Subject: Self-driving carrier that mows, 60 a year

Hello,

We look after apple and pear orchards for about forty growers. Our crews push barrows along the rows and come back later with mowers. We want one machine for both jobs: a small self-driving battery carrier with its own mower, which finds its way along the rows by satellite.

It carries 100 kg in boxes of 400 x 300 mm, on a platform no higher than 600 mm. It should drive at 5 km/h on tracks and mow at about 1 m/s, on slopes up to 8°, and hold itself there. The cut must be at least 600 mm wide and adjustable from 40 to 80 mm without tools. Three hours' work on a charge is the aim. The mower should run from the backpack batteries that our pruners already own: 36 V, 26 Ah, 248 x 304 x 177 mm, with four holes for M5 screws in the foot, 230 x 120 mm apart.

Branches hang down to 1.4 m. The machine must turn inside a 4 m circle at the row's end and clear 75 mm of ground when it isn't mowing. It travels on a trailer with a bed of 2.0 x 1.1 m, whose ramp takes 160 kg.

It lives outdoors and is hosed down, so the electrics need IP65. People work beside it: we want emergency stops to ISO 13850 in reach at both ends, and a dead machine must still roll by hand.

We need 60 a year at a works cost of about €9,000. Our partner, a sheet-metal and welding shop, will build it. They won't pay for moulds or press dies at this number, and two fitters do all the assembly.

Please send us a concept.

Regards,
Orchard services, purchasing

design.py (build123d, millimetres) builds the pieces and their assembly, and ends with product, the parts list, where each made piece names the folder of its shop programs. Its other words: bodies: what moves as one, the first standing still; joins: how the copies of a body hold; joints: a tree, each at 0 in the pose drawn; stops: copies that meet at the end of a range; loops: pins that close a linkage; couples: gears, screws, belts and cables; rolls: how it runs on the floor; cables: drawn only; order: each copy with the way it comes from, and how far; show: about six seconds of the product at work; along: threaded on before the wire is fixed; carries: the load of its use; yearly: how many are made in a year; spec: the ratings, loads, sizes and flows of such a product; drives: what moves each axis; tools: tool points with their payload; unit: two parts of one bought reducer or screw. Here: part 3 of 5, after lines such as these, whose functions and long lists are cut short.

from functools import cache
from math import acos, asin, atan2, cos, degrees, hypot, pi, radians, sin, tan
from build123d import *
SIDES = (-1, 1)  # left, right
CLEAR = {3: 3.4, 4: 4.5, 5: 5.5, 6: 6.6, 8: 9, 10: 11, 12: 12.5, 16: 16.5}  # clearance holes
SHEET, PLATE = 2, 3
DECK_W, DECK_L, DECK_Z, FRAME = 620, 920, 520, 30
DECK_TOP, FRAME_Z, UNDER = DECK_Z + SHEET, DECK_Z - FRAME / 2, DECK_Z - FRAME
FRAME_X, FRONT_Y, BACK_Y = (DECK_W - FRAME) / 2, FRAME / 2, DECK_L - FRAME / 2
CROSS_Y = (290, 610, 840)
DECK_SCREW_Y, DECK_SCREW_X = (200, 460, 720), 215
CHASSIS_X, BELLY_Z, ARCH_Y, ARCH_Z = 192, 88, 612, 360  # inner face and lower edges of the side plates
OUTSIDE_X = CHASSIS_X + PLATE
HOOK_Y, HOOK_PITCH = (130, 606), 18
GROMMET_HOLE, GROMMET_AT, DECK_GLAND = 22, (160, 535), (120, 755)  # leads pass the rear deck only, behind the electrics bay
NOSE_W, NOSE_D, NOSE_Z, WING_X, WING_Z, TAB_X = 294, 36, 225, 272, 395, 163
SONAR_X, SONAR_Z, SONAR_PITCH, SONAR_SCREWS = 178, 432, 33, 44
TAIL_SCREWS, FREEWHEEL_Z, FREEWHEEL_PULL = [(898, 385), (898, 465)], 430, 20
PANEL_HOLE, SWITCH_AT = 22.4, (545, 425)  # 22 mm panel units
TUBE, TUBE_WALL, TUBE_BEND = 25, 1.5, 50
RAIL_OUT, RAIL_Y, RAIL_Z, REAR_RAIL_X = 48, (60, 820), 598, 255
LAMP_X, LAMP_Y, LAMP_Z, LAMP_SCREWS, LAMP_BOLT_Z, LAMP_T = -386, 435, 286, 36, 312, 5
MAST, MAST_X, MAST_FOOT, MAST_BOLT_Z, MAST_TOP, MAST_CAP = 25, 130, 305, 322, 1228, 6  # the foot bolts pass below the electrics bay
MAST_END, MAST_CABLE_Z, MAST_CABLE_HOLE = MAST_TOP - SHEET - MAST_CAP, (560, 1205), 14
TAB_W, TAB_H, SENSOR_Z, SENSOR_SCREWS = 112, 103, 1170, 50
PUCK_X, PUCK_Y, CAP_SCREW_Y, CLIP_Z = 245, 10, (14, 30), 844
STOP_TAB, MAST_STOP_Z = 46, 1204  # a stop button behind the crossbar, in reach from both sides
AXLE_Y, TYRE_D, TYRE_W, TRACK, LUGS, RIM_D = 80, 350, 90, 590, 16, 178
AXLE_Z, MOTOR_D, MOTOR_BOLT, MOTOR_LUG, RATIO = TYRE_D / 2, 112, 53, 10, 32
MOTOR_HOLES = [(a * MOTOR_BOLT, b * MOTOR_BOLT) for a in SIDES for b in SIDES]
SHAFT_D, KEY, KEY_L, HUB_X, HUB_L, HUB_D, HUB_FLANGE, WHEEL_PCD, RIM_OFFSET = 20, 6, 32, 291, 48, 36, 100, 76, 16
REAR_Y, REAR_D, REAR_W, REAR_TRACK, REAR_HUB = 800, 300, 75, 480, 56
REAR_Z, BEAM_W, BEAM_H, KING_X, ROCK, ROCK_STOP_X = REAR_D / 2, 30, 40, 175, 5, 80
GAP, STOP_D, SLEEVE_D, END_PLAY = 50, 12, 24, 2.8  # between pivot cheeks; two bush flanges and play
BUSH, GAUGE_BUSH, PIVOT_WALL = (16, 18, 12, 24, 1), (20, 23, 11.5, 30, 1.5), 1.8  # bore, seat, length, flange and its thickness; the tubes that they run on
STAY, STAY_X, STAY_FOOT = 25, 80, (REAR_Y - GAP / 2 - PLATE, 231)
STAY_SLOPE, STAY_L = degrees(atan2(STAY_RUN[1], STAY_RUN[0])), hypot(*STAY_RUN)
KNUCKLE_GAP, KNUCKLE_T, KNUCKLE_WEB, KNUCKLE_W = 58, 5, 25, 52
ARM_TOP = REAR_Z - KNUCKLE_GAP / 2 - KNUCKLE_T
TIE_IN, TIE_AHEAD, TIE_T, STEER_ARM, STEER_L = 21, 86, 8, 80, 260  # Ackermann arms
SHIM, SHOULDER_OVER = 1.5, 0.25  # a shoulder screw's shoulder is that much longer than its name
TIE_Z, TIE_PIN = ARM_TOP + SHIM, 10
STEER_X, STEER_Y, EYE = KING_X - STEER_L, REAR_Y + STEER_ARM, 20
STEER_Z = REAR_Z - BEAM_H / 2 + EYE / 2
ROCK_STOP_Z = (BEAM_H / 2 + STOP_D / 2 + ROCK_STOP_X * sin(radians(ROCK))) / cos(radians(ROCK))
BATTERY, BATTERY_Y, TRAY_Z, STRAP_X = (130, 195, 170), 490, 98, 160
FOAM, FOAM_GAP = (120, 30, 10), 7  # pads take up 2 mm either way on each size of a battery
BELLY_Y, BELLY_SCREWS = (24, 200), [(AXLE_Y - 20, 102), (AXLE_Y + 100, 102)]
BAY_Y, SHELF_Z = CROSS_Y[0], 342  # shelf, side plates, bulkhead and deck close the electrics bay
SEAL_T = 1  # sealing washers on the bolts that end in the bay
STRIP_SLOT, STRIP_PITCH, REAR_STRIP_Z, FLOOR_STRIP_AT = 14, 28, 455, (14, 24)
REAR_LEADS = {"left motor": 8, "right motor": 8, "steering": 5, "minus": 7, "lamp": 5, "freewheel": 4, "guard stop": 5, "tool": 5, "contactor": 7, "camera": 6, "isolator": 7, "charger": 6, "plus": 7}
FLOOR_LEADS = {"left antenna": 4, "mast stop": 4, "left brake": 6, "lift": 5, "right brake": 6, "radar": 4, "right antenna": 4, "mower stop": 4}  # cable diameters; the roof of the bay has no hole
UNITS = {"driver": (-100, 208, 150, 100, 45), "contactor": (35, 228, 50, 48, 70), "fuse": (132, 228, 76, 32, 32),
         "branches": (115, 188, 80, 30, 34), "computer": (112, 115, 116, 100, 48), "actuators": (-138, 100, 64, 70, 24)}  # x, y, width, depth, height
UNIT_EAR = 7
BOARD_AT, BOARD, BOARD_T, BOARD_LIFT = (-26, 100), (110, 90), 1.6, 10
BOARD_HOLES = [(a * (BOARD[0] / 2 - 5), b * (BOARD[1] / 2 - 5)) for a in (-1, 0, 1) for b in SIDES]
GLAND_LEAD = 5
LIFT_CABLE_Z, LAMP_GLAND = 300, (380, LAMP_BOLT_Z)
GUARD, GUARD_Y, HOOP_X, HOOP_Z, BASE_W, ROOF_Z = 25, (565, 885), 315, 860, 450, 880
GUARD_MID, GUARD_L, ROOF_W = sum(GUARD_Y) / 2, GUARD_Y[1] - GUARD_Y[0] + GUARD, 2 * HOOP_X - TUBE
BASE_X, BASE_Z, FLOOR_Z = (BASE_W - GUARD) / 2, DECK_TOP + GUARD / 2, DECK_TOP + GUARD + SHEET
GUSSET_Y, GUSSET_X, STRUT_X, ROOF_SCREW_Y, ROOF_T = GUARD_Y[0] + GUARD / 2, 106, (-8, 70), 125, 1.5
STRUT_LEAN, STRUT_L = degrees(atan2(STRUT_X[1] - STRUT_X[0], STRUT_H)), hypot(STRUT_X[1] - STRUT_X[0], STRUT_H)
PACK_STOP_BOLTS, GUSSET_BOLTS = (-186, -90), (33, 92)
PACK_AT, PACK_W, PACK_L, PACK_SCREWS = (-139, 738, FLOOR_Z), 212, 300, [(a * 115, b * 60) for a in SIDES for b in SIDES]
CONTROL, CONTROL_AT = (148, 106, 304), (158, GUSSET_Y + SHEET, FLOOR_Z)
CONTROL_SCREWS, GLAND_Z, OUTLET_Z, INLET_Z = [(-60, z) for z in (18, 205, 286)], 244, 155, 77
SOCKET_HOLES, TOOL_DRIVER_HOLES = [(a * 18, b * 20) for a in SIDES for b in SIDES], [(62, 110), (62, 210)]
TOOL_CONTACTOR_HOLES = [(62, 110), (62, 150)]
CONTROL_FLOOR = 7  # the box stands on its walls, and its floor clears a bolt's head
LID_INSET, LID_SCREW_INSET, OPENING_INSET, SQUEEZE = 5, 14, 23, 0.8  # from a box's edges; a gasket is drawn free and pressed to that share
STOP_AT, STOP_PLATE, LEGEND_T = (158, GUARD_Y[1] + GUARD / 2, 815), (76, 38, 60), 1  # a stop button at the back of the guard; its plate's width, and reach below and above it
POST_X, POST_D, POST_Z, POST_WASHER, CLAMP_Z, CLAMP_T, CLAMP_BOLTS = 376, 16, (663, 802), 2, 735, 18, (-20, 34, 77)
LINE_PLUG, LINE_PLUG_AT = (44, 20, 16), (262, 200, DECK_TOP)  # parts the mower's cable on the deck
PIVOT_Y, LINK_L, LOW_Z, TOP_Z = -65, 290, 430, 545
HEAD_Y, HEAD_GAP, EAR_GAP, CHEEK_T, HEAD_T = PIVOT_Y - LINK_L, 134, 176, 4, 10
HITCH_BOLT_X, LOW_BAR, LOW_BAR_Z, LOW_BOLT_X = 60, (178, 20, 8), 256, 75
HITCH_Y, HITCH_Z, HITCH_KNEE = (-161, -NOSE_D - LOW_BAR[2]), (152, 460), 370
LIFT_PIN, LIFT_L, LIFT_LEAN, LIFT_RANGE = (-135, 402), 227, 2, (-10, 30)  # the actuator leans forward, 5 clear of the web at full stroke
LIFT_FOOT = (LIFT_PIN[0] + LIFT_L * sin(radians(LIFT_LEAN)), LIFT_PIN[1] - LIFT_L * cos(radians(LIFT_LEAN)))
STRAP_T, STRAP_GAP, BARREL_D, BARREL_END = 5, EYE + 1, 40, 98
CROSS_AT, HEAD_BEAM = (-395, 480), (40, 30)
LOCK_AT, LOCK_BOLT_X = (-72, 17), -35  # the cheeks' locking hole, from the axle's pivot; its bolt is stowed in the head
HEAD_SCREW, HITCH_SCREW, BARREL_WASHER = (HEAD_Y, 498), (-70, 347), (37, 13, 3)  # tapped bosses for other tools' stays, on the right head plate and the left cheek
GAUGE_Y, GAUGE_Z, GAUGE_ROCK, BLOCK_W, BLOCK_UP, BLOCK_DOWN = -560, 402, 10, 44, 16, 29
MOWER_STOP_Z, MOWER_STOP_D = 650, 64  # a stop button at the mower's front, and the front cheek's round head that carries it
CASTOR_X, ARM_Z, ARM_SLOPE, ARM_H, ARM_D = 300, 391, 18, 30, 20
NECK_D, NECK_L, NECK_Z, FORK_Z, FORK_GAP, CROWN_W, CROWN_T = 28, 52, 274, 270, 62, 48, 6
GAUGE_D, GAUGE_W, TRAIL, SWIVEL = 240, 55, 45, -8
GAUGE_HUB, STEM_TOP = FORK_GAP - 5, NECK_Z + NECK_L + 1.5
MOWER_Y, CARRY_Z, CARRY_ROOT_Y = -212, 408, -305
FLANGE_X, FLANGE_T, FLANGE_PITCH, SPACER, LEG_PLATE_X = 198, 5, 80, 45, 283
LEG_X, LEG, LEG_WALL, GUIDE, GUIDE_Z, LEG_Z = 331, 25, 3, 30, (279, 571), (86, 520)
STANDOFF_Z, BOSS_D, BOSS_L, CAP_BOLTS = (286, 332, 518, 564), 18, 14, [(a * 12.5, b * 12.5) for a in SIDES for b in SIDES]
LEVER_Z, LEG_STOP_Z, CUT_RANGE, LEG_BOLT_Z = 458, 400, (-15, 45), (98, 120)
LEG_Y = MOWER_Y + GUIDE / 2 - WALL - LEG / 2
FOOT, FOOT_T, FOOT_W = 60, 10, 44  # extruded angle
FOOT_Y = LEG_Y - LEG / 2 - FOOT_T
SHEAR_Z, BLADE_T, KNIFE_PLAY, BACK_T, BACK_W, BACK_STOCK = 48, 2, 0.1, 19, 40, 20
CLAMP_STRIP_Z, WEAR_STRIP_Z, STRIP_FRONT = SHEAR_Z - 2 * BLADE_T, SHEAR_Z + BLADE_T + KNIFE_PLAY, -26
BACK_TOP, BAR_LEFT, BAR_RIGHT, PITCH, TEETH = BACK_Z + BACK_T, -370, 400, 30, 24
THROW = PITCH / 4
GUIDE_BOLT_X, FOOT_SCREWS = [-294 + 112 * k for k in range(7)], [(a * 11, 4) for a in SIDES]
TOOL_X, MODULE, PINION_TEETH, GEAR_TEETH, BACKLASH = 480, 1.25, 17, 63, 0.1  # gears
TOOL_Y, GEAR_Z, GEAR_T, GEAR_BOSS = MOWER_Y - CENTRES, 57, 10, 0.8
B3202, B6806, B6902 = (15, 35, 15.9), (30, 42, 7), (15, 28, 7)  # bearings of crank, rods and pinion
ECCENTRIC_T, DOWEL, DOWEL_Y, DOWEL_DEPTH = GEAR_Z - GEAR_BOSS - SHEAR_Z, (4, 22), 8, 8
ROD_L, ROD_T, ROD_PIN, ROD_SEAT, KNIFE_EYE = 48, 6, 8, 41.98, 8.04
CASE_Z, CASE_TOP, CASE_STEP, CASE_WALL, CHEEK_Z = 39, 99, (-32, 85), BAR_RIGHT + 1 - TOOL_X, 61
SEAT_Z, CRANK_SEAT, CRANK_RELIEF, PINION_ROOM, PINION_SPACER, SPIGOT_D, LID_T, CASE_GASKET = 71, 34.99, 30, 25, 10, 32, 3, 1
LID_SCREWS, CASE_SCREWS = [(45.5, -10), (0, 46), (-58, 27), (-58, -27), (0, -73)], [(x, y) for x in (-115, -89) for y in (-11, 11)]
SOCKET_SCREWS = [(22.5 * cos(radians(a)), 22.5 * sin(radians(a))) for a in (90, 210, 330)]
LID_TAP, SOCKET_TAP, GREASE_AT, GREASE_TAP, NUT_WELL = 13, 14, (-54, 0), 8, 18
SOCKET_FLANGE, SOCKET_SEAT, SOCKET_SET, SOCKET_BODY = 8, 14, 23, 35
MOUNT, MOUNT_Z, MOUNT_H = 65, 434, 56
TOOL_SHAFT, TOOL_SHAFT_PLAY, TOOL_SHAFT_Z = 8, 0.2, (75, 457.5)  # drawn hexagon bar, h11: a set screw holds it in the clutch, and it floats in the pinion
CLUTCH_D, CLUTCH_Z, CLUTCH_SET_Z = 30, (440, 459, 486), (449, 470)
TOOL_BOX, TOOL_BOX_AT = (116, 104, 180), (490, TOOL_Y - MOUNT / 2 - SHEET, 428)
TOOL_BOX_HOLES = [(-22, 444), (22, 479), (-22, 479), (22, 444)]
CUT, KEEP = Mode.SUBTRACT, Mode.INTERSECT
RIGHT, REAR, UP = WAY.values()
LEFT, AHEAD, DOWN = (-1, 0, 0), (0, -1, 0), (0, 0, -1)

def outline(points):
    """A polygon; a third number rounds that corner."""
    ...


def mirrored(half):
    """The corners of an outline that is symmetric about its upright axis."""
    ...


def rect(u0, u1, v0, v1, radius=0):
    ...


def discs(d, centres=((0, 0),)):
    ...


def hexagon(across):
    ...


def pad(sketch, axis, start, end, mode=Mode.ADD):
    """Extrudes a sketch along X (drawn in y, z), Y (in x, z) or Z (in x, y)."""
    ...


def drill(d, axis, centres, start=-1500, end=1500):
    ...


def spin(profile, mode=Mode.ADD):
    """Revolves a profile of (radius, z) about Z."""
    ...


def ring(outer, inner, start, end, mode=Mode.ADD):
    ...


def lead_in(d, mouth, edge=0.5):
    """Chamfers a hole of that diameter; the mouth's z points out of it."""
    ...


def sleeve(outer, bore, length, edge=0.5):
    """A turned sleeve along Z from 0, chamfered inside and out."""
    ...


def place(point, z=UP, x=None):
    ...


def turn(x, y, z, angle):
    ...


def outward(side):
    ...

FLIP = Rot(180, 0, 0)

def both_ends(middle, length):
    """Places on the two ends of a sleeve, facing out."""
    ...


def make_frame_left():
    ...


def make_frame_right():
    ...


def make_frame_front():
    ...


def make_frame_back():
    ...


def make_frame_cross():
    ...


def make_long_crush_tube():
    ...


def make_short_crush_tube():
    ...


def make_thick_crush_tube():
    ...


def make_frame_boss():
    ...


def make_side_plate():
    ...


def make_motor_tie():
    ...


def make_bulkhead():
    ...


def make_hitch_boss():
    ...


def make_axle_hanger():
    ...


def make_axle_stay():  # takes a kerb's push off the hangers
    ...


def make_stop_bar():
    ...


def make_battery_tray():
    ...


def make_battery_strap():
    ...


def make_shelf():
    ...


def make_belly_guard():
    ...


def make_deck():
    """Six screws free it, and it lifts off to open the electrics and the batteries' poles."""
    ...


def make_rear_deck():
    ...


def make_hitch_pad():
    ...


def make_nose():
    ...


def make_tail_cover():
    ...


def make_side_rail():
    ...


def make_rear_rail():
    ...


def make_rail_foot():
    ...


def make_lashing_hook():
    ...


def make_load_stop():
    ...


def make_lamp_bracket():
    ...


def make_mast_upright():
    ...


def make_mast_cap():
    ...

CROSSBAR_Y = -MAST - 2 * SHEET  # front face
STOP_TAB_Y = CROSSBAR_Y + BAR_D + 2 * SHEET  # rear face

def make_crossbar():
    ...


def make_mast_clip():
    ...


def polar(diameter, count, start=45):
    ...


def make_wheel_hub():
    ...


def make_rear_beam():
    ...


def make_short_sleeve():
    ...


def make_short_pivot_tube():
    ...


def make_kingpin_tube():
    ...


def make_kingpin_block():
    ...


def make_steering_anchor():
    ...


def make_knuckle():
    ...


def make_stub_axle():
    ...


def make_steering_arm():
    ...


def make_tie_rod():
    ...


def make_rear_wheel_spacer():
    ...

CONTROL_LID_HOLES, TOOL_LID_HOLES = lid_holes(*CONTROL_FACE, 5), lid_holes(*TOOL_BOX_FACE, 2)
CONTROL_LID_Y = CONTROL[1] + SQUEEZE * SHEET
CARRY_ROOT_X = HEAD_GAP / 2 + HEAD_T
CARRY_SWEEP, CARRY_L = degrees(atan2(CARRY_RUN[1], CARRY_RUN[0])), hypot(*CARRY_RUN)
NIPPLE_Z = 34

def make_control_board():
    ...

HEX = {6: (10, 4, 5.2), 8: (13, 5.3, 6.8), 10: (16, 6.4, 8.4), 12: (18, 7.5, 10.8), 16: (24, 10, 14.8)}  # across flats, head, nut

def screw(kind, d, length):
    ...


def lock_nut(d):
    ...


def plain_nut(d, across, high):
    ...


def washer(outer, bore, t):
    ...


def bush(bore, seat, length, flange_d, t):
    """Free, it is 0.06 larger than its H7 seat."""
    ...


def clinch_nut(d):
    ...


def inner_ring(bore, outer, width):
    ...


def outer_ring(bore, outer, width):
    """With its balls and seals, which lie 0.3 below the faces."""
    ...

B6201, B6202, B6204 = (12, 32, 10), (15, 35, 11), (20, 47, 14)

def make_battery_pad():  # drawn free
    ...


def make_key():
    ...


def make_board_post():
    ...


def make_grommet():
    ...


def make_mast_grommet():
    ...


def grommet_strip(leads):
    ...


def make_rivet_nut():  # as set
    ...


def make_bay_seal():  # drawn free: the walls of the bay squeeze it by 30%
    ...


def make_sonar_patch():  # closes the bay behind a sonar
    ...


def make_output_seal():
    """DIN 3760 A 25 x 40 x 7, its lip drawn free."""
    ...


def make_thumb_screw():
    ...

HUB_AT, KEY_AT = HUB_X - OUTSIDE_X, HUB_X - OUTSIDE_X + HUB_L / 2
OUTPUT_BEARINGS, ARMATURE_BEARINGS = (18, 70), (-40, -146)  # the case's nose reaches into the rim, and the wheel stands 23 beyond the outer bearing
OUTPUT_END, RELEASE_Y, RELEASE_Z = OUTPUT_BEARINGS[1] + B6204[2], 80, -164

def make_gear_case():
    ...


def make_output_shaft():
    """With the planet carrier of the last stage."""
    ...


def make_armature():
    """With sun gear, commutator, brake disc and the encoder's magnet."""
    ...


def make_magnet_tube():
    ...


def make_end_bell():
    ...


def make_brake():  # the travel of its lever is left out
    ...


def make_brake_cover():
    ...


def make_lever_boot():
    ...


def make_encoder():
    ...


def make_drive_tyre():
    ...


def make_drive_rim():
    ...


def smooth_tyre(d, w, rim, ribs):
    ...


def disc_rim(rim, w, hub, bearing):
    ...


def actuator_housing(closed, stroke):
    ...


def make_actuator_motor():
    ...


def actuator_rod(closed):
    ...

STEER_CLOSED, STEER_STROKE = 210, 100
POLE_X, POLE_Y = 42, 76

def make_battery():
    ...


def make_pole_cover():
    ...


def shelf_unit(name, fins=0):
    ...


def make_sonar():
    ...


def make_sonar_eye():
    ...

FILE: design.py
def make_front_sensor():
    with BuildPart() as part:
        pad(rect(-39, 39, -38, 38, 14), "Z", 0, 24)
        fillet(part.edges().group_by(Axis.Z)[-1], 4)
        pad(rect(-29, 29, -28, 28, 8), "Z", 23, 24, CUT)
        drill(4, "Z", [(x, z - SENSOR_Z) for x, z in SENSOR_HOLES], 0, 10)
    return part.part


def make_antenna():
    with BuildPart() as part:
        spin([(0, -12), (6, -12), (6, 0), (25, 0), (23, 23, 5), (0, 23)])
    return part.part


def make_side_lamp():
    with BuildPart() as part:
        pad(rect(-25, 25, -40, 40, 7), "Z", -78, 0)
        fillet(part.edges().group_by(Axis.Z)[0], 4)
        for z in (-20, -56):
            pad(rect(-26, -6, z - 1.5, z + 1.5), "Y", -41, -36, CUT)
        drill(5, "Z", [(0, s * LAMP_SCREWS / 2) for s in SIDES], -13, 0)
    return part.part


CAMERA_EYES, CAMERA_FACE = mirrored([(28, 57)]), -48


def make_camera():
    with BuildPart() as part:
        pad(outline([(22, 0, 4), (22, 84, 6), (CAMERA_FACE + 8, 84, 6), (CAMERA_FACE, 70, 4), (CAMERA_FACE, 34, 6), (CAMERA_FACE + 14, 0, 4)]), "X", -47, 47)
        pad(outline(mirrored([(41, -1), (47, 50, 30), (47, 85, 8)])), "Y", -60, 30, KEEP)
        drill(22, "Y", CAMERA_EYES, -60, CAMERA_FACE + 2)
        pad(discs(6, mirrored([(10, 49), (10, 65)])), "Y", CAMERA_FACE - 1.5, CAMERA_FACE + 1)
        drill(10, "Z", [(0, 0)], 0, 17)
    return part.part


def make_camera_eye():
    with BuildPart() as part:
        spin([(0, 0), (11, 0), (11, 4), (6, 4), (6, 2), (0, 2)])
    return part.part


def make_rod_aerial():
    with BuildPart() as part:
        spin([(0, 0), (9, 0), (9, 12), (6, 14), (6, 95, 3), (0, 95)])
    return part.part


PACK_BASE, PACK_SEAM, PACK_PLUG = 18, 75, (-27, 67)
PACK_PANEL = outline([(-67, PACK_BASE), (78, PACK_BASE), (78, 115, 12), (-67, 115, 12)])


PACK_PEGS = {z: [Pos(0, s * 100, z) for s in SIDES] for z in (PACK_BASE, PACK_SEAM)}
PACK_PORTS = [place((PACK_PLUG[0] + x, 14 - PACK_L / 2, PACK_PLUG[1]), AHEAD) for x in (0, 64)]


def pegs(places, mode=Mode.ADD):  # headed pegs that lock the parts of the pack together
    peg = Plane.XZ * outline([(0, 0), (5, 0), (5, -4), (8, -4), (8, -8), (0, -8)])
    for p in places:
        revolve(p * peg, p.z_axis, mode=mode)


def make_pack_base():
    with BuildPart() as part:
        pad(rect(-PACK_W / 2, PACK_W / 2, -PACK_L / 2, PACK_L / 2, 22), "Z", 0, PACK_BASE)
        pad(rect(-124, 124, -75, 75, 8), "Z", 0, 3)
        drill(CLEAR[5], "Z", PACK_SCREWS)
        drill(20, "Z", [(-BASE_X - PACK_AT[0], y - PACK_AT[1]) for y in CROSS_Y[1:]], 0, 8)
        pegs(PACK_PEGS[PACK_BASE], CUT)
    return part.part


def make_pack_case():
    front = -PACK_L / 2
    with BuildPart() as part:
        pad(rect(-PACK_W / 2, PACK_W / 2, front, -front, 22), "Z", PACK_BASE, PACK_SEAM)
        pad(PACK_PANEL, "Y", front - 4, front + 26)
        pad(rect(-60, 71, PACK_BASE + 6, 107, 8), "Y", front - 4, front + 14, CUT)
        x, z = PACK_PLUG
        pad(rect(x - 18, x + 18, z - 18, z + 18, 3), "Y", front + 10, front + 14)  # the socket's flange
        drill(28, "Y", [PACK_PLUG], front + 10, front + 14)
        pegs(PACK_PEGS[PACK_BASE])
        pegs(PACK_PEGS[PACK_SEAM] + PACK_PORTS, CUT)
    return part.part


def make_pack_cover():
    levels = [(PACK_SEAM, 0, 0, 0), (110, 1, 1, 2), (133, 3, 3, 6), (154, 7, 34, 14), (168, 13, 66, 28), (177, 60, 100, 80)]  # z; drawn in at the sides, front and back
    with BuildPart() as part:
        for group in (levels[:3], levels[2:5], levels[4:]):
            loft([Plane.XY.offset(z) * rect(a - PACK_W / 2, PACK_W / 2 - a, b - PACK_L / 2, PACK_L / 2 - c, 22) for z, a, b, c in group])
        pad(PACK_PANEL, "Y", -PACK_L / 2 - 4, 26 - PACK_L / 2, CUT)
        pad(rect(-24, 24, 40 - PACK_L / 2, 70 - PACK_L / 2, 6), "Z", 150, 180, CUT)  # grip
        pegs(PACK_PEGS[PACK_SEAM])
    return part.part


def make_pack_plug():
    with BuildPart() as part:
        spin([(0, 0), (14, 0), (14, 22, 3), (10, 24), (8, 44), (0, 44)])
        pegs([Location()])
    return part.part


def make_pack_cap():
    with BuildPart() as part:
        spin([(0, 0), (14, 0), (14, 8, 3), (5, 9), (5, 12), (0, 12)])
        pad(rect(-3, 3, -40, -10), "Z", 0, 3)
        pegs([Location()])
    return part.part


def socket_flange():
    pad(rect(-25, 25, -28, 28, 5), "Z", 0, 4)
    pad(discs(25), "Z", -18, 0)
    drill(CLEAR[4], "Z", SOCKET_HOLES)


def make_tool_outlet():
    with BuildPart() as part:
        socket_flange()
        spin([(0, 4), (19, 4), (19, 26), (21, 26), (21, 42, 3), (12, 44), (10, 62), (0, 62)])
    return part.part


def make_pack_inlet():
    with BuildPart() as part:
        pad(discs(10, SOCKET_HOLES), "Z", 0, 4)
        socket_flange()
    return part.part


def make_inlet_ring():
    with BuildPart() as part:
        ring(34, 24, 4, 16)
    return part.part


def make_inlet_plug():
    with BuildPart() as part:
        spin([(0, 4), (12, 4), (12, 40, 6), (0, 40)])
        pad(discs(14, [(-6, 29)]), "X", -38, 0)
    return part.part


def make_line_plug():  # plug and socket are drawn mated
    length, w, h = LINE_PLUG
    with BuildPart() as part:
        pad(rect(-w / 2, w / 2, 0, h, 4), "X", -length / 2, length / 2)
        pad(rect(-8, 8, -3, 3, 1), "Z", h, h + 2)  # latch
    return part.part


def make_gland():
    with BuildPart() as part:
        pad(hexagon(15), "Z", 0, 5)
        spin([(0, -9), (6, -9), (6, 5), (7.5, 5), (7.5, 20, 3), (0, 20)])
        drill(GLAND_LEAD, "Z", [(0, 0)])
    return part.part


def make_tool_driver():
    with BuildPart() as part:
        pad(rect(26, 96, 95, 225, 4), "X", -32, 0)
        drill(4, "X", TOOL_DRIVER_HOLES, -8, 0)
    return part.part


def make_tool_contactor():
    with BuildPart() as part:
        pad(rect(40, 84, 100, 160, 4), "X", 0, 40)
        drill(4, "X", TOOL_CONTACTOR_HOLES, 0, 8)
    return part.part


TOOL_MOTOR_L = 90


def make_tool_stator():
    with BuildPart() as part:
        spin([(5.1, -2), (SPIGOT_D / 2 - 0.02, -2), (SPIGOT_D / 2 - 0.02, 0), (31.5, 0), (31.5, TOOL_MOTOR_L, 3), (0, TOOL_MOTOR_L), (0, 86), (5.1, 86), (5.1, 76), (16, 76), (16, 14), (5.1, 14)])
        drill(5, "Z", SOCKET_SCREWS, 0, 10)
    return part.part


def make_tool_rotor():
    with BuildPart() as part:
        spin([(0, -30), (5, -30), (5, 14.2), (15.5, 14.2), (15.5, 75.8), (5, 75.8), (5, 84), (0, 84)])
        pad(rect(4.5, 6, -6, 6), "Z", -30, -12, CUT)
    return part.part


def make_clutch_hub():  # the friction discs inside are left out
    with BuildPart() as part:
        add(sleeve(CLUTCH_D, 10, CLUTCH_Z[2] - CLUTCH_Z[1]))
        drill(5, "X", [(0, CLUTCH_SET_Z[1] - CLUTCH_Z[1])], 0, CLUTCH_D)
    return part.part


def make_clutch_drum():
    r, length = CLUTCH_D / 2, CLUTCH_Z[1] - CLUTCH_Z[0]
    with BuildPart() as part:
        spin([(0, 0), (r - 0.5, 0), (r, 0.5), (r, length), (0, length)])
        pad(hexagon(TOOL_SHAFT + TOOL_SHAFT_PLAY), "Z", 0, TOOL_SHAFT_Z[1] - CLUTCH_Z[0], CUT)
        lead_in(TOOL_SHAFT, FLIP, 1)
        drill(5, "Y", [(0, CLUTCH_SET_Z[0] - CLUTCH_Z[0])], 0, CLUTCH_D)
    return part.part


# ---------------------------------------------------------------- where things sit

DECK_SCREWS = mirrored([(FRAME_X, y) for y in DECK_SCREW_Y] + [(DECK_SCREW_X, FRONT_Y), (DECK_SCREW_X, BACK_Y)])
RAIL_BOLTS = mirrored([(FRAME_X, y) for y in RAIL_Y] + [(REAR_RAIL_X, BACK_Y)])
GUARD_BOLTS = mirrored([(BASE_X, y) for y in CROSS_Y[1:]])
ROOF_SCREWS = mirrored([((ROOF_W - GUARD) / 2, s * ROOF_SCREW_Y) for s in SIDES])
CAP_SCREWS = mirrored([(MAST_X, y) for y in CAP_SCREW_Y])
SONAR_HOLES = mirrored([(SONAR_X, SONAR_Z + s * SONAR_SCREWS / 2) for s in SIDES])
SENSOR_HOLES = mirrored([(SENSOR_SCREWS / 2, SENSOR_Z + s * SENSOR_SCREWS / 2) for s in SIDES])
UNIT_SCREWS = [(x + s * (w / 2 + UNIT_EAR), y) for x, y, w, _, _ in UNITS.values() for s in SIDES]
BOARD_POSTS = [(BOARD_AT[0] + x, BOARD_AT[1] + y) for x, y in BOARD_HOLES]

MOTORS = [place((s * OUTSIDE_X, AXLE_Y, AXLE_Z), outward(s), (0, s, 0)) for s in SIDES]
WHEELS = [m * Pos(0, 0, TRACK / 2 - OUTSIDE_X) for m in MOTORS]
REAR_WHEELS = [place((s * REAR_TRACK / 2, REAR_Y, REAR_Z), outward(s)) for s in SIDES]
CASTORS = [turn(s * CASTOR_X, GAUGE_Y, FORK_Z, SWIVEL) for s in SIDES]
GAUGE_WHEELS = [c * place((0, TRAIL, GAUGE_D / 2 - FORK_Z), outward(s)) for c, s in zip(CASTORS, SIDES)]
NIPPLES = [place((s * (CASTOR_X + NECK_D / 2), GAUGE_Y, NECK_Z + NIPPLE_Z), outward(s)) for s in SIDES] + [Pos(TOOL_X + GREASE_AT[0], MOWER_Y + GREASE_AT[1], CASE_STEP[1])]
LEVERS = [place((s * LEG_X, LEG_Y - LEG / 2 - 20, LEVER_Z), AHEAD, way) for s, way in zip(SIDES, ((0, 0, -1), (-0.1, 0, 1)))]
STEERING = place((STEER_X, STEER_Y, STEER_Z), RIGHT, AHEAD)
LIFT_WAY = (0, -sin(radians(LIFT_LEAN)), cos(radians(LIFT_LEAN)))
LIFT = place((0, *LIFT_FOOT), LIFT_WAY, (0, -LIFT_WAY[2], LIFT_WAY[1]))
CAMERA, CONTROL_BACK = Pos(POST_X, GUARD_Y[0], POST_Z[1]), Pos(CONTROL_AT) * Pos(0, 0, CONTROL_FLOOR)
INLET, OUTLET, GLAND = (place((CONTROL_AT[0], CONTROL_AT[1], FLOOR_Z + z), AHEAD) for z in (INLET_Z, OUTLET_Z, GLAND_Z))
GLANDS = [(GLAND, SHEET), (place((-OUTSIDE_X, *LAMP_GLAND), LEFT), PLATE), (place((0, SHEET - NOSE_D, LIFT_CABLE_Z), REAR), SHEET), (Pos(*DECK_GLAND, DECK_TOP), SHEET)]  # with their walls

PANEL_UNITS = {"freewheel": (place((0, DECK_L + 2 + SHEET, FREEWHEEL_Z), REAR), SHEET), "isolator": (place((-OUTSIDE_X, *SWITCH_AT), LEFT), PLATE), "charger": (place((OUTSIDE_X, *SWITCH_AT), RIGHT), PLATE),
               "mast stop": (place((0, STOP_TAB_Y, MAST_STOP_Z), REAR), SHEET), "guard stop": (place(STOP_AT, REAR) * Pos(0, 0, PLATE + LEGEND_T), PLATE + LEGEND_T),
               "mower stop": (place((0, GAUGE_Y - GAP / 2 - STRAP_T - LEGEND_T, MOWER_STOP_Z), AHEAD), STRAP_T + LEGEND_T)}  # with their walls
BATTERY_X = [s * BATTERY[0] / 2 for s in SIDES]
BATTERY_PADS = ([place((x, BATTERY_Y + s * (BATTERY[1] / 2 + FOAM_GAP), TRAY_Z + 35), (0, -s, 0)) for x in BATTERY_X for s in SIDES]
                + [place((x, BATTERY_Y, TRAY_Z + BATTERY[2] + FOAM_GAP), DOWN) for x in BATTERY_X]
                + [place((s * (BATTERY[0] + FOAM_GAP), BATTERY_Y, TRAY_Z + BATTERY[2] / 2), outward(-s), UP) for s in SIDES])  # four in the tray, four in the strap
POLES = [(x + s * POLE_X, BATTERY_Y - POLE_Y) for x in BATTERY_X for s in SIDES]
CRANK = turn(TOOL_X, MOWER_Y, 0, -90)
LEVELS = (("upper", 1), ("lower", -1))
ECCENTRICS = [CRANK * Pos(0, 0, SHEAR_Z) * Rot(0, 90 - 90 * s, 0) * Pos(THROW, 0, 0) for _, s in LEVELS]
ROD_Z = [SHEAR_Z + s * (ECCENTRIC_T - ROD_T / 2) - ROD_T / 2 for _, s in LEVELS]
ROD_PIN_Z = [SHEAR_Z + s * (ECCENTRIC_T - ROD_PIN / 2) - ROD_PIN / 2 for _, s in LEVELS]
TOOL_MOTOR_Z = MOUNT_Z + MOUNT_H


def tool_axis(z):
    return turn(TOOL_X, TOOL_Y, z, -90)


def on_z(points, z, way=UP):
    return [place((x, y, z), way) for x, y in points]


def on_y(points, y, way=AHEAD):
    return [place((x, y, z), way) for x, z in points]


def on_sides(points, x, way=1):
    return [place((s * x, y, z), outward(s * way)) for s in SIDES for y, z in points]


PIVOTS = {"rear axle": place((0, REAR_Y, REAR_Z), AHEAD), "low rear": place((0, PIVOT_Y, LOW_Z), RIGHT), "low front": place((0, HEAD_Y, LOW_Z), RIGHT),
          "top rear": place((0, PIVOT_Y, TOP_Z), RIGHT), "top front": place((0, HEAD_Y, TOP_Z), RIGHT), "gauge": place((0, GAUGE_Y, GAUGE_Z), AHEAD)}
KINGPINS = [Pos(s * KING_X, REAR_Y, REAR_Z) for s in SIDES]
TIE_EYES = [(s * (KING_X - TIE_IN), REAR_Y - TIE_AHEAD) for s in SIDES]
LIFT_PINS = [(place((0, *at), RIGHT), width, shoulder) for at, width, shoulder in ((LIFT_FOOT, GAP + 2 * PLATE, 60), (LIFT_PIN, STRAP_GAP + 2 * STRAP_T, 35))]


def pivot_bolt(d, length, middles, grip, shift=0):
    return "ISO4014", d, length, [m * Pos(0, 0, grip / 2 - shift) for m in middles], grip


def lift_pin(middle, _, shoulder):
    """Its nut is tight on the shoulder, so that nothing is clamped."""
    return "ISO7379", 8, shoulder, [middle * Pos(0, 0, (shoulder + SHOULDER_OVER) / 2)], shoulder + SHOULDER_OVER


# Name: standard, thread, length, places of the heads, and the grip where a lock nut follows.
# Screws without a lock nut go in with medium thread locker, but for the legs' levers and the thumb screw.
# The M12 and M16 pivot nuts take 25 and 40 N m, which their tubes bear.
FIXINGS = {
    "Deck screw": ("ISO7380", 5, 12, on_z(DECK_SCREWS, DECK_TOP)),
    "Rail bolt": ("ISO4017", 8, 75, on_z(RAIL_BOLTS, DECK_Z), 2 * FRAME),
    "Hook screw": ("ISO7380", 5, 12, on_sides([(HOOK_Y[0] + s * HOOK_PITCH / 2, FRAME_Z) for s in SIDES], DECK_W / 2 + PLATE)),
    "Load stop screw": ("ISO7380", 5, 16, on_sides([(HOOK_Y[1] + s * HOOK_PITCH / 2, FRAME_Z) for s in SIDES], DECK_W / 2 + 2 * PLATE)),
    "Belly screw": ("ISO7380", 5, 12, on_sides(BELLY_SCREWS, OUTSIDE_X)),
    "Tail screw": ("ISO7380", 5, 12, on_sides(TAIL_SCREWS, OUTSIDE_X + SHEET)),
    "Lamp bracket bolt": ("ISO4017", 6, 16, [place((-OUTSIDE_X - LAMP_T, LAMP_Y + s * LAMP_SCREWS / 2, LAMP_BOLT_Z), LEFT) for s in SIDES], LAMP_T + PLATE),
    "Lamp screw": ("ISO7380", 5, 16, on_z([(LAMP_X, LAMP_Y + s * LAMP_SCREWS / 2) for s in SIDES], LAMP_Z + LAMP_T)),
    "Motor bolt": ("ISO4017", 8, 25, [m * Pos(x, y, MOTOR_LUG) for m in MOTORS for x, y in MOTOR_HOLES]),
    "Wheel screw": ("ISO4017", 8, 12, [w * Pos(x, y, RIM_OFFSET + 3) for w in WHEELS for x, y in polar(WHEEL_PCD, 4)]),
    "Strap bolt": ("ISO4017", 6, 12, on_z(mirrored([(STRAP_X, BATTERY_Y)]), TRAY_Z + SHEET), 2 * SHEET),
    "Unit screw": ("ISO4762", 4, 8, on_z(UNIT_SCREWS, SHELF_Z + SHEET)),
    "Board screw": ("ISO4762", 3, 6, on_z(BOARD_POSTS, SHELF_Z + BOARD_LIFT + BOARD_T)),
    "Mast bolt": ("ISO4017", 8, 70, on_y(mirrored([(MAST_X, FRAME_Z)]), -MAST), MAST + FRAME + SEAL_T),
    "Mast foot bolt": ("ISO4017", 8, 40, on_y(mirrored([(MAST_X, MAST_BOLT_Z)]), -MAST), MAST + PLATE),
    "Nose bolt": ("ISO4017", 8, 45, on_y(mirrored([(TAB_X, FRAME_Z)]), -SHEET), SHEET + FRAME + SEAL_T),
    "Crossbar screw": ("ISO7380", 5, 8, on_z(CAP_SCREWS, MAST_TOP)),
    "Sensor screw": ("ISO7380", 4, 10, on_y(SENSOR_HOLES, CROSSBAR_Y + SHEET, REAR)),
    "Sonar screw": ("ISO7380", 3, 8, on_y(SONAR_HOLES, 0, REAR)),
    "Guard bolt": ("ISO4017", 8, 70, on_z(GUARD_BOLTS, FLOOR_Z), FLOOR_Z - UNDER),
    "Base bolt": ("ISO4017", 6, 35, on_y([(x, BASE_Z) for x in PACK_STOP_BOLTS + GUSSET_BOLTS], GUSSET_Y - GUARD), GUARD + SHEET),
    "Pack screw": ("ISO4762", 5, 12, on_z([(PACK_AT[0] + x, PACK_AT[1] + y) for x, y in PACK_SCREWS], FLOOR_Z + 3)),
    "Roof screw": ("ISO7380", 5, 12, on_z([(x, GUARD_MID + y) for x, y in ROOF_SCREWS], ROOF_Z + ROOF_T)),
    "Gusset screw": ("ISO7380", 4, 8, on_y([(CONTROL_AT[0] + x, FLOOR_Z + z) for x, z in CONTROL_SCREWS], GUSSET_Y)),
    "Outlet screw": ("ISO7380", 4, 8, [p * Pos(x, y, 4) for p in (INLET, OUTLET) for x, y in SOCKET_HOLES]),
    "Tool driver screw": ("ISO7380", 4, 8, [Pos(CONTROL_AT) * place((CONTROL[0] / 2, y, z), RIGHT) for y, z in TOOL_DRIVER_HOLES]),
    "Tool contactor screw": ("ISO7380", 4, 8, [Pos(CONTROL_AT) * place((-CONTROL[0] / 2, y, z), LEFT) for y, z in TOOL_CONTACTOR_HOLES]),
    "Control lid screw": ("ISO7380", 4, 10, [CONTROL_BACK * p for p in on_y(CONTROL_LID_HOLES, CONTROL_LID_Y + SHEET, REAR)]),
    "Clamp screw": ("ISO4762", 6, 30, on_y([(HOOP_X + x, CLAMP_Z) for x in CLAMP_BOLTS], GUARD_Y[0] - CLAMP_T)),
    "Hitch top screw": ("ISO4017", 8, 25, on_z(mirrored([(HITCH_BOLT_X, FRONT_Y)]), DECK_TOP + CHEEK_T)),
    "Hitch screw": ("ISO4017", 8, 25, on_y(mirrored([(LOW_BOLT_X, LOW_BAR_Z)]), HITCH_Y[1])),
    "Axle pivot bolt": pivot_bolt(12, 75, [PIVOTS["rear axle"]], GAP + 2 * PLATE),
    "King bolt": pivot_bolt(12, 90, KINGPINS, KNUCKLE_GAP + 3 * KNUCKLE_T, KNUCKLE_T / 2),
    "Tie bolt": ("ISO7379", 8, TIE_PIN, on_z(TIE_EYES, ARM_TOP + TIE_PIN + SHOULDER_OVER), TIE_PIN + SHOULDER_OVER + KNUCKLE_T),
    "Anchor bolt": ("ISO7379", 8, EYE, on_z([(STEER_X, STEER_Y)], STEER_Z + EYE / 2 + SHOULDER_OVER), EYE + SHOULDER_OVER + KNUCKLE_T),
    "Steering screw": ("ISO7379", 8, EYE, on_z([(KING_X, STEER_Y)], STEER_Z + EYE / 2 + SHOULDER_OVER)),
    "Low link bolt": pivot_bolt(12, 75, [PIVOTS["low rear"]], GAP + 2 * PLATE),
    "Barrel bolt": pivot_bolt(12, 220, [PIVOTS["low front"]], 2 * (BARREL_END + BARREL_WASHER[2])),
    "Top link bolt": pivot_bolt(12, 200, [PIVOTS["top rear"]], EAR_GAP + 2 * CHEEK_T),
    "Head bolt": pivot_bolt(12, 170, [PIVOTS["top front"]], HEAD_GAP + 2 * HEAD_T),
    "Lift foot bolt": lift_pin(*LIFT_PINS[0]),
    "Lift rod bolt": lift_pin(*LIFT_PINS[1]),
    "Lock bolt": ("ISO4017", 8, 75, on_z([(LOCK_BOLT_X, CROSS_AT[0])], CROSS_AT[1] + FRAME / 2), FRAME),
    "Head boss screw": ("ISO4017", 8, 20, [place((CARRY_ROOT_X, *HEAD_SCREW), RIGHT)]),
    "Cheek boss screw": ("ISO4017", 8, 12, [place((-GAP / 2 - PLATE - BOSS_L, *HITCH_SCREW), LEFT)]),
    "Gauge pivot bolt": pivot_bolt(16, 85, [PIVOTS["gauge"]], GAP + 2 * STRAP_T),
    "Gauge wheel bolt": pivot_bolt(12, 90, GAUGE_WHEELS, FORK_GAP + 2 * CHEEK_T),
    "Stem screw": ("ISO4017", 8, 16, [c * Pos(0, 0, STEM_TOP + 2 - FORK_Z) for c in CASTORS]),
    "Flange bolt": ("ISO4017", 8, 25, on_sides([(MOWER_Y, CARRY_Z + s * FLANGE_PITCH / 2) for s in SIDES], FLANGE_X - FLANGE_T, -1), 2 * FLANGE_T),
    "Spacer screw": ("ISO4017", 8, 16, on_sides([(MOWER_Y + y, CARRY_Z + z) for y, z in CAP_BOLTS], LEG_PLATE_X + FLANGE_T)),
    "Standoff screw": ("ISO4017", 8, 20, on_sides([(MOWER_Y, z) for z in STANDOFF_Z], LEG_PLATE_X, -1)),
    "Leg stop screw": ("ISO4017", 8, 20, on_y([(s * LEG_X, LEG_STOP_Z) for s in SIDES], MOWER_Y + GUIDE / 2 + BOSS_L, REAR)),
    "Leg bolt": ("ISO4017", 8, 50, on_y([(s * LEG_X, z) for s in SIDES for z in LEG_BOLT_Z], FOOT_Y), LEG + FOOT_T),
    "Foot screw": ("ISO7380", 6, 20, on_z([(s * LEG_X + x, MOWER_Y + y) for s in SIDES for x, y in FOOT_SCREWS], BACK_TOP + FOOT_T)),
    "Blade bolt": ("ISO7380", 6, 35, on_z([(x, MOWER_Y) for x in GUIDE_BOLT_X], CLAMP_STRIP_Z, DOWN), BACK_TOP - CLAMP_STRIP_Z),
    "Crank screw": ("ISO4762", 6, 50, on_z([(TOOL_X, MOWER_Y)], SEAT_Z + B3202[2] + 3)),
    "Case screw": ("ISO4762", 6, 30, on_z([(TOOL_X + x, MOWER_Y + y) for x, y in CASE_SCREWS], CASE_STEP[1])),
    "Case lid screw": ("ISO7380", 4, 12, on_z([(TOOL_X + x, MOWER_Y + y) for x, y in LID_SCREWS], CASE_Z - SQUEEZE * CASE_GASKET - LID_T, DOWN)),
    "Socket screw": ("ISO4762", 5, 16, on_z([(TOOL_X + x, TOOL_Y + y) for x, y in SOCKET_SCREWS], CASE_TOP + SOCKET_FLANGE)),
    "Tool motor screw": ("ISO4762", 5, 70, on_z([(TOOL_X + x, TOOL_Y + y) for x, y in SOCKET_SCREWS], MOUNT_Z - SOCKET_FLANGE, DOWN)),
    "Tube set screw": ("ISO4026", 5, 5, [place((TOOL_X + s * (TUBE / 2 + 5), TOOL_Y, z), outward(s)) for z in (CASE_TOP + SOCKET_SET, MOUNT_Z - SOCKET_SET) for s in SIDES]),
    "Clutch set screw": ("ISO4026", 5, 10, [place((TOOL_X + TOOL_SHAFT / 2 + 10, TOOL_Y, CLUTCH_SET_Z[0]), RIGHT), place((TOOL_X, TOOL_Y - 14.5, CLUTCH_SET_Z[1]), AHEAD)]),
    "Tool box screw": ("ISO4017", 6, 10, on_y([(TOOL_X + x, z) for x, z in TOOL_BOX_HOLES[:2]], TOOL_BOX_AT[1])),
    "Tool lid screw": ("ISO7380", 4, 8, [Pos(TOOL_BOX_AT) * p for p in on_z(TOOL_LID_HOLES, TOOL_BOX[2] + SHEET)]),
}
JAMMED = ("Tie bolt", "Anchor bolt", "Blade bolt")  # tapped into their plates, and jammed with a plain nut


def n(names, *numbers):
    """Copies by their numbers; the first copy if none is given."""
    return [f"{name}-{k}" for name in names.split(", ") for k in numbers or (1,)]


def under(fixing, depth, holders):
    """Places at that depth under the heads of a set of screws, each with the copy that it lies in."""
    return [(p * Pos(0, 0, -depth), holder) for p, holder in zip(FIXINGS[fixing][3], holders, strict=True)]


def behind(fixing, depth, holder):
    """Places on the far face of the sheet that a set of screws passes."""
    return [(p * Pos(0, 0, -depth) * FLIP, f"{holder}-1") for p in FIXINGS[fixing][3]]


LEFT_TUBE, RIGHT_TUBE, FRONT_TUBE, BACK_TUBE = (n(f"Frame {side}") for side in ("left", "right", "front", "back"))
INSERTS = {
    "Rivet nut": under("Deck screw", SHEET, 3 * RIGHT_TUBE + FRONT_TUBE + 2 * BACK_TUBE + FRONT_TUBE + 3 * LEFT_TUBE) + under("Hook screw", PLATE, 2 * LEFT_TUBE + 2 * RIGHT_TUBE)
                 + under("Load stop screw", 2 * PLATE, 2 * LEFT_TUBE + 2 * RIGHT_TUBE) + under("Belly screw", PLATE, 4 * n("Belly guard"))
                 + under("Pack screw", 3, 4 * n("Guard floor")) + under("Roof screw", ROOF_T, n("Roof side", 2, 2, 1, 1)) + under("Tail screw", SHEET, n("Side plate", 1, 1, 2, 2)),
    "Clinch nut": behind("Unit screw", 2 * SHEET, "Shelf") + behind("Gusset screw", 2 * SHEET, "Control box") + behind("Outlet screw", 4 + SHEET, "Control box")
                  + behind("Control lid screw", (2 + SQUEEZE) * SHEET, "Control box back") + behind("Tool lid screw", 2 * SHEET, "Tool box back"),
    "Small clinch nut": behind("Board screw", BOARD_T + BOARD_LIFT + SHEET, "Shelf"),
    "Long crush tube": under("Rail bolt", 0, 2 * RIGHT_TUBE + 2 * BACK_TUBE + 2 * LEFT_TUBE) + under("Rail bolt", FRAME, n("Rail foot", 3, 4, 6, 5, 2, 1))
                       + under("Mast bolt", MAST, 2 * FRONT_TUBE) + under("Nose bolt", SHEET, 2 * FRONT_TUBE) + under("Guard bolt", FLOOR_Z - DECK_Z, n("Frame cross", 2, 3, 3, 2))
                       + under("Lock bolt", 0, n("Head cross")),
    "Short crush tube": under("Mast bolt", 0, n("Mast upright", 2, 1)) + under("Mast foot bolt", 0, n("Mast upright", 2, 1)) + under("Guard bolt", SHEET, n("Base side", 2, 2, 1, 1))
                        + under("Leg bolt", FOOT_T, n("Leg", 1, 1, 2, 2)),
    "Thick crush tube": under("Base bolt", 0, 4 * n("Base cross")),
}


def copies(places, part):
    return [p * part for p in places]


def screws(name):
    return copies(FIXINGS[name][3], screw(*FIXINGS[name][:3]))


def nuts(name):
    _, d, _, places, grip = FIXINGS[name]
    return copies([p * Pos(0, 0, -grip) * FLIP for p in places], plain_nut(d, HEX[d][0], HEX[d][2]) if name in JAMMED else lock_nut(d))


def inserts(name, part):
    return copies([p for p, _ in INSERTS[name]], part)


def in_motors(part, *heights):
    return copies([m * Pos(0, 0, z) for m in MOTORS for z in heights or (0,)], part)


def in_hubs(wheels, hub, part):
    return copies([p * FLIP for w in wheels for p in both_ends(w, hub)], part)


def pair(x, y, z, part):
    return copies([Pos(s * x, y, z) for s in SIDES], part)


def turned_pair(x, y, z, part):
    return copies([turn(s * x, y, z, 90 - 90 * s) for s in SIDES], part)


def on_shelf(name):
    return Pos(*UNITS[name][:2], SHELF_Z)


if __name__ == "__main__":
    strut, slope, sweep_in, stay = map(radians, (STRUT_LEAN, ARM_SLOPE, CARRY_SWEEP, STAY_SLOPE))
    assembly = Compound(children=[
        turn(-FRAME_X, DECK_L / 2, FRAME_Z, -90) * make_frame_left(),  # Frame left-1
        turn(FRAME_X, DECK_L / 2, FRAME_Z, 90) * make_frame_right(),  # Frame right-1
        Pos(0, FRONT_Y, FRAME_Z) * make_frame_front(),  # Frame front-1
        turn(0, BACK_Y, FRAME_Z, 180) * make_frame_back(),  # Frame back-1
        *copies([Pos(0, y, FRAME_Z) for y in CROSS_Y], make_frame_cross()),  # Frame cross
        *inserts("Long crush tube", make_long_crush_tube()),  # Long crush tube
        *inserts("Short crush tube", make_short_crush_tube()),  # Short crush tube
        *inserts("Thick crush tube", make_thick_crush_tube()),  # Thick crush tube
        *inserts("Rivet nut", make_rivet_nut()),  # Rivet nut
        *inserts("Clinch nut", clinch_nut(4)),  # Clinch nut
        *inserts("Small clinch nut", clinch_nut(3)),  # Small clinch nut
        *pair(HITCH_BOLT_X, FRONT_Y, UNDER, make_frame_boss()),  # Frame boss
        *pair(CHASSIS_X + PLATE / 2, 0, 0, make_side_plate()),  # Side plate
        Pos(0, 0, 0) * make_bulkhead(),  # Bulkhead-1
        *copies([place((0, AXLE_Y + y, AXLE_Z + z), RIGHT) for y, z in MOTOR_HOLES], make_motor_tie()),  # Motor tie
        *copies(on_y([(s * SONAR_X, SONAR_Z) for s in SIDES], PLATE, REAR), make_sonar_patch()),  # Sonar patch
        *copies(on_y(mirrored([(MAST_X, FRAME_Z), (TAB_X, FRAME_Z)]), FRAME, REAR), washer(14, 8.7, SEAL_T)),  # Sealing washer
        *copies(on_y(mirrored([(LOW_BOLT_X, LOW_BAR_Z)]), 0), make_hitch_boss()),  # Hitch boss
        *copies([Pos(0, REAR_Y + s * (GAP + PLATE) / 2, 0) for s in SIDES], make_axle_hanger()),  # Axle hanger
        *copies([place((s * STAY_X, *STAY_FOOT), LEFT, (0, -cos(stay), sin(stay))) for s in SIDES], make_axle_stay()),  # Axle stay
        *pair(ROCK_STOP_X, REAR_Y, REAR_Z + ROCK_STOP_Z, make_stop_bar()),  # Stop bar
        Pos(0, BATTERY_Y, TRAY_Z) * make_battery_tray(),  # Battery tray-1
        Pos(0, BATTERY_Y, TRAY_Z) * make_battery_strap(),  # Battery strap-1
        *copies(BATTERY_PADS, make_battery_pad()),  # Battery pad
        Pos(0, 0, SHELF_Z) * make_shelf(),  # Shelf-1
        place((0, BAY_Y, REAR_STRIP_Z), REAR) * grommet_strip(REAR_LEADS),  # Rear grommet-1
        Pos(*FLOOR_STRIP_AT, SHELF_Z) * grommet_strip(FLOOR_LEADS),  # Floor grommet-1
        Pos(0, 0, 0) * make_belly_guard(),  # Belly guard-1
        Pos(0, 0, DECK_Z) * make_deck(),  # Deck-1
        Pos(0, 0, DECK_Z) * make_rear_deck(),  # Rear deck-1
        Pos(0, 0, DECK_Z) * make_hitch_pad(),  # Hitch pad-1
        Pos(0, 0, DECK_Z) * make_bay_seal(),  # Bay seal-1
        Pos(0, 0, 0) * make_nose(),  # Nose-1
        Pos(0, DECK_L, 0) * make_tail_cover(),  # Tail cover-1
        *pair(FRAME_X + RAIL_OUT, 0, UNDER, make_side_rail()),  # Side rail
        Pos(0, BACK_Y + RAIL_OUT, UNDER) * make_rear_rail(),  # Rear rail-1
        *copies([turn(s * FRAME_X, y, UNDER - FRAME / 2, 90 - 90 * s) for s in SIDES for y in RAIL_Y] + [turn(s * REAR_RAIL_X, BACK_Y, UNDER - FRAME / 2, 90) for s in SIDES], make_rail_foot()),  # Rail foot
        *[c for y in HOOK_Y for c in turned_pair(DECK_W / 2, y, FRAME_Z, make_lashing_hook())],  # Lashing hook
        *turned_pair(DECK_W / 2 + PLATE, HOOK_Y[1], FRAME_Z, make_load_stop()),  # Load stop
        Pos(-OUTSIDE_X, LAMP_Y, LAMP_Z) * make_lamp_bracket(),  # Lamp bracket-1
        Pos(LAMP_X, LAMP_Y, LAMP_Z) * make_side_lamp(),  # Side lamp-1
        Pos(*GROMMET_AT, DECK_Z) * make_grommet(),  # Grommet-1
        # Mast and sensors
        *turned_pair(MAST_X, -MAST / 2, MAST_FOOT, make_mast_upright()),  # Mast upright
        *pair(MAST_X, 0, MAST_END, make_mast_cap()),  # Mast cap
        *copies([place((s * (MAST_X + k * MAST / 2), -MAST / 2, z), outward(s * k)) for s in SIDES for k, z in zip((-1, -1, 1), (*MAST_CABLE_Z, MAST_CABLE_Z[1]))], make_mast_grommet()),  # Mast grommet
        Pos(0, 0, MAST_TOP) * make_crossbar(),  # Crossbar-1
        Pos(MAST_X + 1, -MAST / 2, CLIP_Z) * make_mast_clip(),  # Mast clip-1
        place((MAST_X + MAST / 2 + 12, -MAST / 2, CLIP_Z), RIGHT) * make_thumb_screw(),  # Thumb screw-1
        place((0, CROSSBAR_Y, SENSOR_Z), AHEAD) * make_front_sensor(),  # Front sensor-1
        *pair(PUCK_X, PUCK_Y, MAST_TOP, make_antenna()),  # Antenna
        *copies(on_z([(s * PUCK_X, PUCK_Y) for s in SIDES], MAST_TOP - SHEET, DOWN) + [p * Pos(0, 0, -t) * FLIP for p, t in GLANDS], plain_nut(12, 18, 6)),  # Thin nut
        *copies(on_y([(s * SONAR_X, SONAR_Z) for s in SIDES], -SHEET), make_sonar()),  # Sonar
        *copies(on_y([(s * SONAR_X, SONAR_Z + k * SONAR_PITCH / 2) for s in SIDES for k in SIDES], -SHEET - 8), make_sonar_eye()),  # Sonar eye
        # Drive axle
        *in_motors(make_gear_case()),  # Gear case
        *in_motors(make_output_shaft()),  # Output shaft
        *in_motors(inner_ring(*B6204), *OUTPUT_BEARINGS),  # Output bearing inner
        *in_motors(outer_ring(*B6204), *OUTPUT_BEARINGS),  # Output bearing outer
        *in_motors(make_output_seal(), OUTPUT_END + 1),  # Output seal
        *in_motors(make_armature()),  # Armature
        *in_motors(inner_ring(*B6201), *ARMATURE_BEARINGS),  # Armature bearing inner
        *in_motors(outer_ring(*B6201), *ARMATURE_BEARINGS),  # Armature bearing outer
        *in_motors(make_magnet_tube()),  # Magnet tube
        *in_motors(make_end_bell()),  # End bell
        *in_motors(make_brake()),  # Brake
        *in_motors(make_brake_cover()),  # Brake cover
        *copies([m * place((0, 0, RELEASE_Z), REAR) for m in MOTORS], make_lever_boot()),  # Lever boot
        *in_motors(make_encoder()),  # Encoder
        *in_motors(make_key(), KEY_AT),  # Hub key
        *in_motors(make_wheel_hub(), HUB_AT),  # Wheel hub
        *in_motors(washer(34, 13, 3), HUB_AT + HUB_L),  # Hub washer
        *in_motors(lock_nut(12), HUB_AT + HUB_L + 3),  # Hub nut
        *copies(WHEELS, make_drive_rim()),  # Drive rim
        *copies([place((s * TRACK / 2, AXLE_Y, AXLE_Z), RIGHT) for s in SIDES], make_drive_tyre()),  # Drive tyre
        # Rear axle
        Pos(0, REAR_Y, REAR_Z) * make_rear_beam(),  # Rear beam-1
        *copies([PIVOTS["rear axle"], PIVOTS["low rear"]], make_short_sleeve()),  # Short sleeve
        *copies([PIVOTS["rear axle"], PIVOTS["low rear"]], make_short_pivot_tube()),  # Short pivot tube
        *copies(KINGPINS, make_kingpin_tube()),  # Kingpin tube
        *copies(KINGPINS, make_kingpin_block()),  # Kingpin block
        Pos(STEER_X, STEER_Y, STEER_Z - EYE / 2) * make_steering_anchor(),  # Steering anchor-1
        *turned_pair(KING_X, REAR_Y, REAR_Z, make_knuckle()),  # Knuckle
        *copies(on_sides([(REAR_Y, REAR_Z)], KING_X + KNUCKLE_WEB + KNUCKLE_T), make_stub_axle()),  # Stub axle

        *copies([place((s * KING_X, REAR_Y, ARM_TOP - KNUCKLE_T / 2), (0, 0, s), outward(s)) for s in SIDES], make_steering_arm()),  # Steering arm
        Pos(0, REAR_Y - TIE_AHEAD, TIE_Z) * make_tie_rod(),  # Tie rod-1
        *copies(on_z(TIE_EYES, ARM_TOP) + [p for middle, width, _ in LIFT_PINS for p in both_ends(middle, width)], washer(16, 10.1, SHIM)),  # Shim
        STEERING * actuator_housing(STEER_CLOSED, STEER_STROKE),  # Steering actuator-1
        STEERING * make_actuator_motor(),  # Steering motor-1
        STEERING * Pos(0, 0, STEER_L) * actuator_rod(STEER_CLOSED),  # Steering rod-1
        *copies(REAR_WHEELS, disc_rim(170, REAR_W, REAR_HUB, B6202)),  # Rear rim
        *copies(REAR_WHEELS, smooth_tyre(REAR_D, REAR_W, 170, (-10, 10))),  # Rear tyre
        *in_hubs(REAR_WHEELS, REAR_HUB, inner_ring(*B6202)),  # Rear bearing inner
        *in_hubs(REAR_WHEELS, REAR_HUB, outer_ring(*B6202)),  # Rear bearing outer
        *copies([w * Pos(0, 0, 11 - REAR_HUB / 2) for w in REAR_WHEELS], make_rear_wheel_spacer()),  # Rear wheel spacer
        *copies([w * Pos(0, 0, REAR_HUB / 2) for w in REAR_WHEELS] + [p for w in GAUGE_WHEELS for p in both_ends(w, GAUGE_HUB)], washer(24, 13, 2.5)),  # Wheel washer
        *copies([w * Pos(0, 0, REAR_HUB / 2 + 2.5) for w in REAR_WHEELS], lock_nut(12)),  # Stub nut
        *copies([p for middle, gap in [(PIVOTS["rear axle"], GAP), (KINGPINS[0], KNUCKLE_GAP), (KINGPINS[1], KNUCKLE_GAP), (PIVOTS["low rear"], GAP), (PIVOTS["low front"], HEAD_GAP),
                                       (PIVOTS["top rear"], EAR_GAP), (PIVOTS["top front"], HEAD_GAP)] for p in both_ends(middle, gap - END_PLAY)], bush(*BUSH)),  # Small bush
        # Electrics under the deck
        *pair(BATTERY[0] / 2, BATTERY_Y, TRAY_Z, make_battery()),  # Battery
        *copies(on_z(POLES, TRAY_Z + BATTERY[2]), make_pole_cover()),  # Pole cover
        on_shelf("driver") * shelf_unit("driver", 13),  # Motor driver-1
        on_shelf("contactor") * shelf_unit("contactor"),  # Contactor-1
        on_shelf("fuse") * shelf_unit("fuse"),  # Main fuse-1
        on_shelf("branches") * shelf_unit("branches"),  # Fuse box-1
        on_shelf("computer") * shelf_unit("computer", 9),  # Computer-1
        on_shelf("actuators") * shelf_unit("actuators"),  # Actuator driver-1
        *copies(on_z(BOARD_POSTS, SHELF_Z), make_board_post()),  # Board post
        Pos(*BOARD_AT, SHELF_Z + BOARD_LIFT) * make_control_board(),  # Control board-1
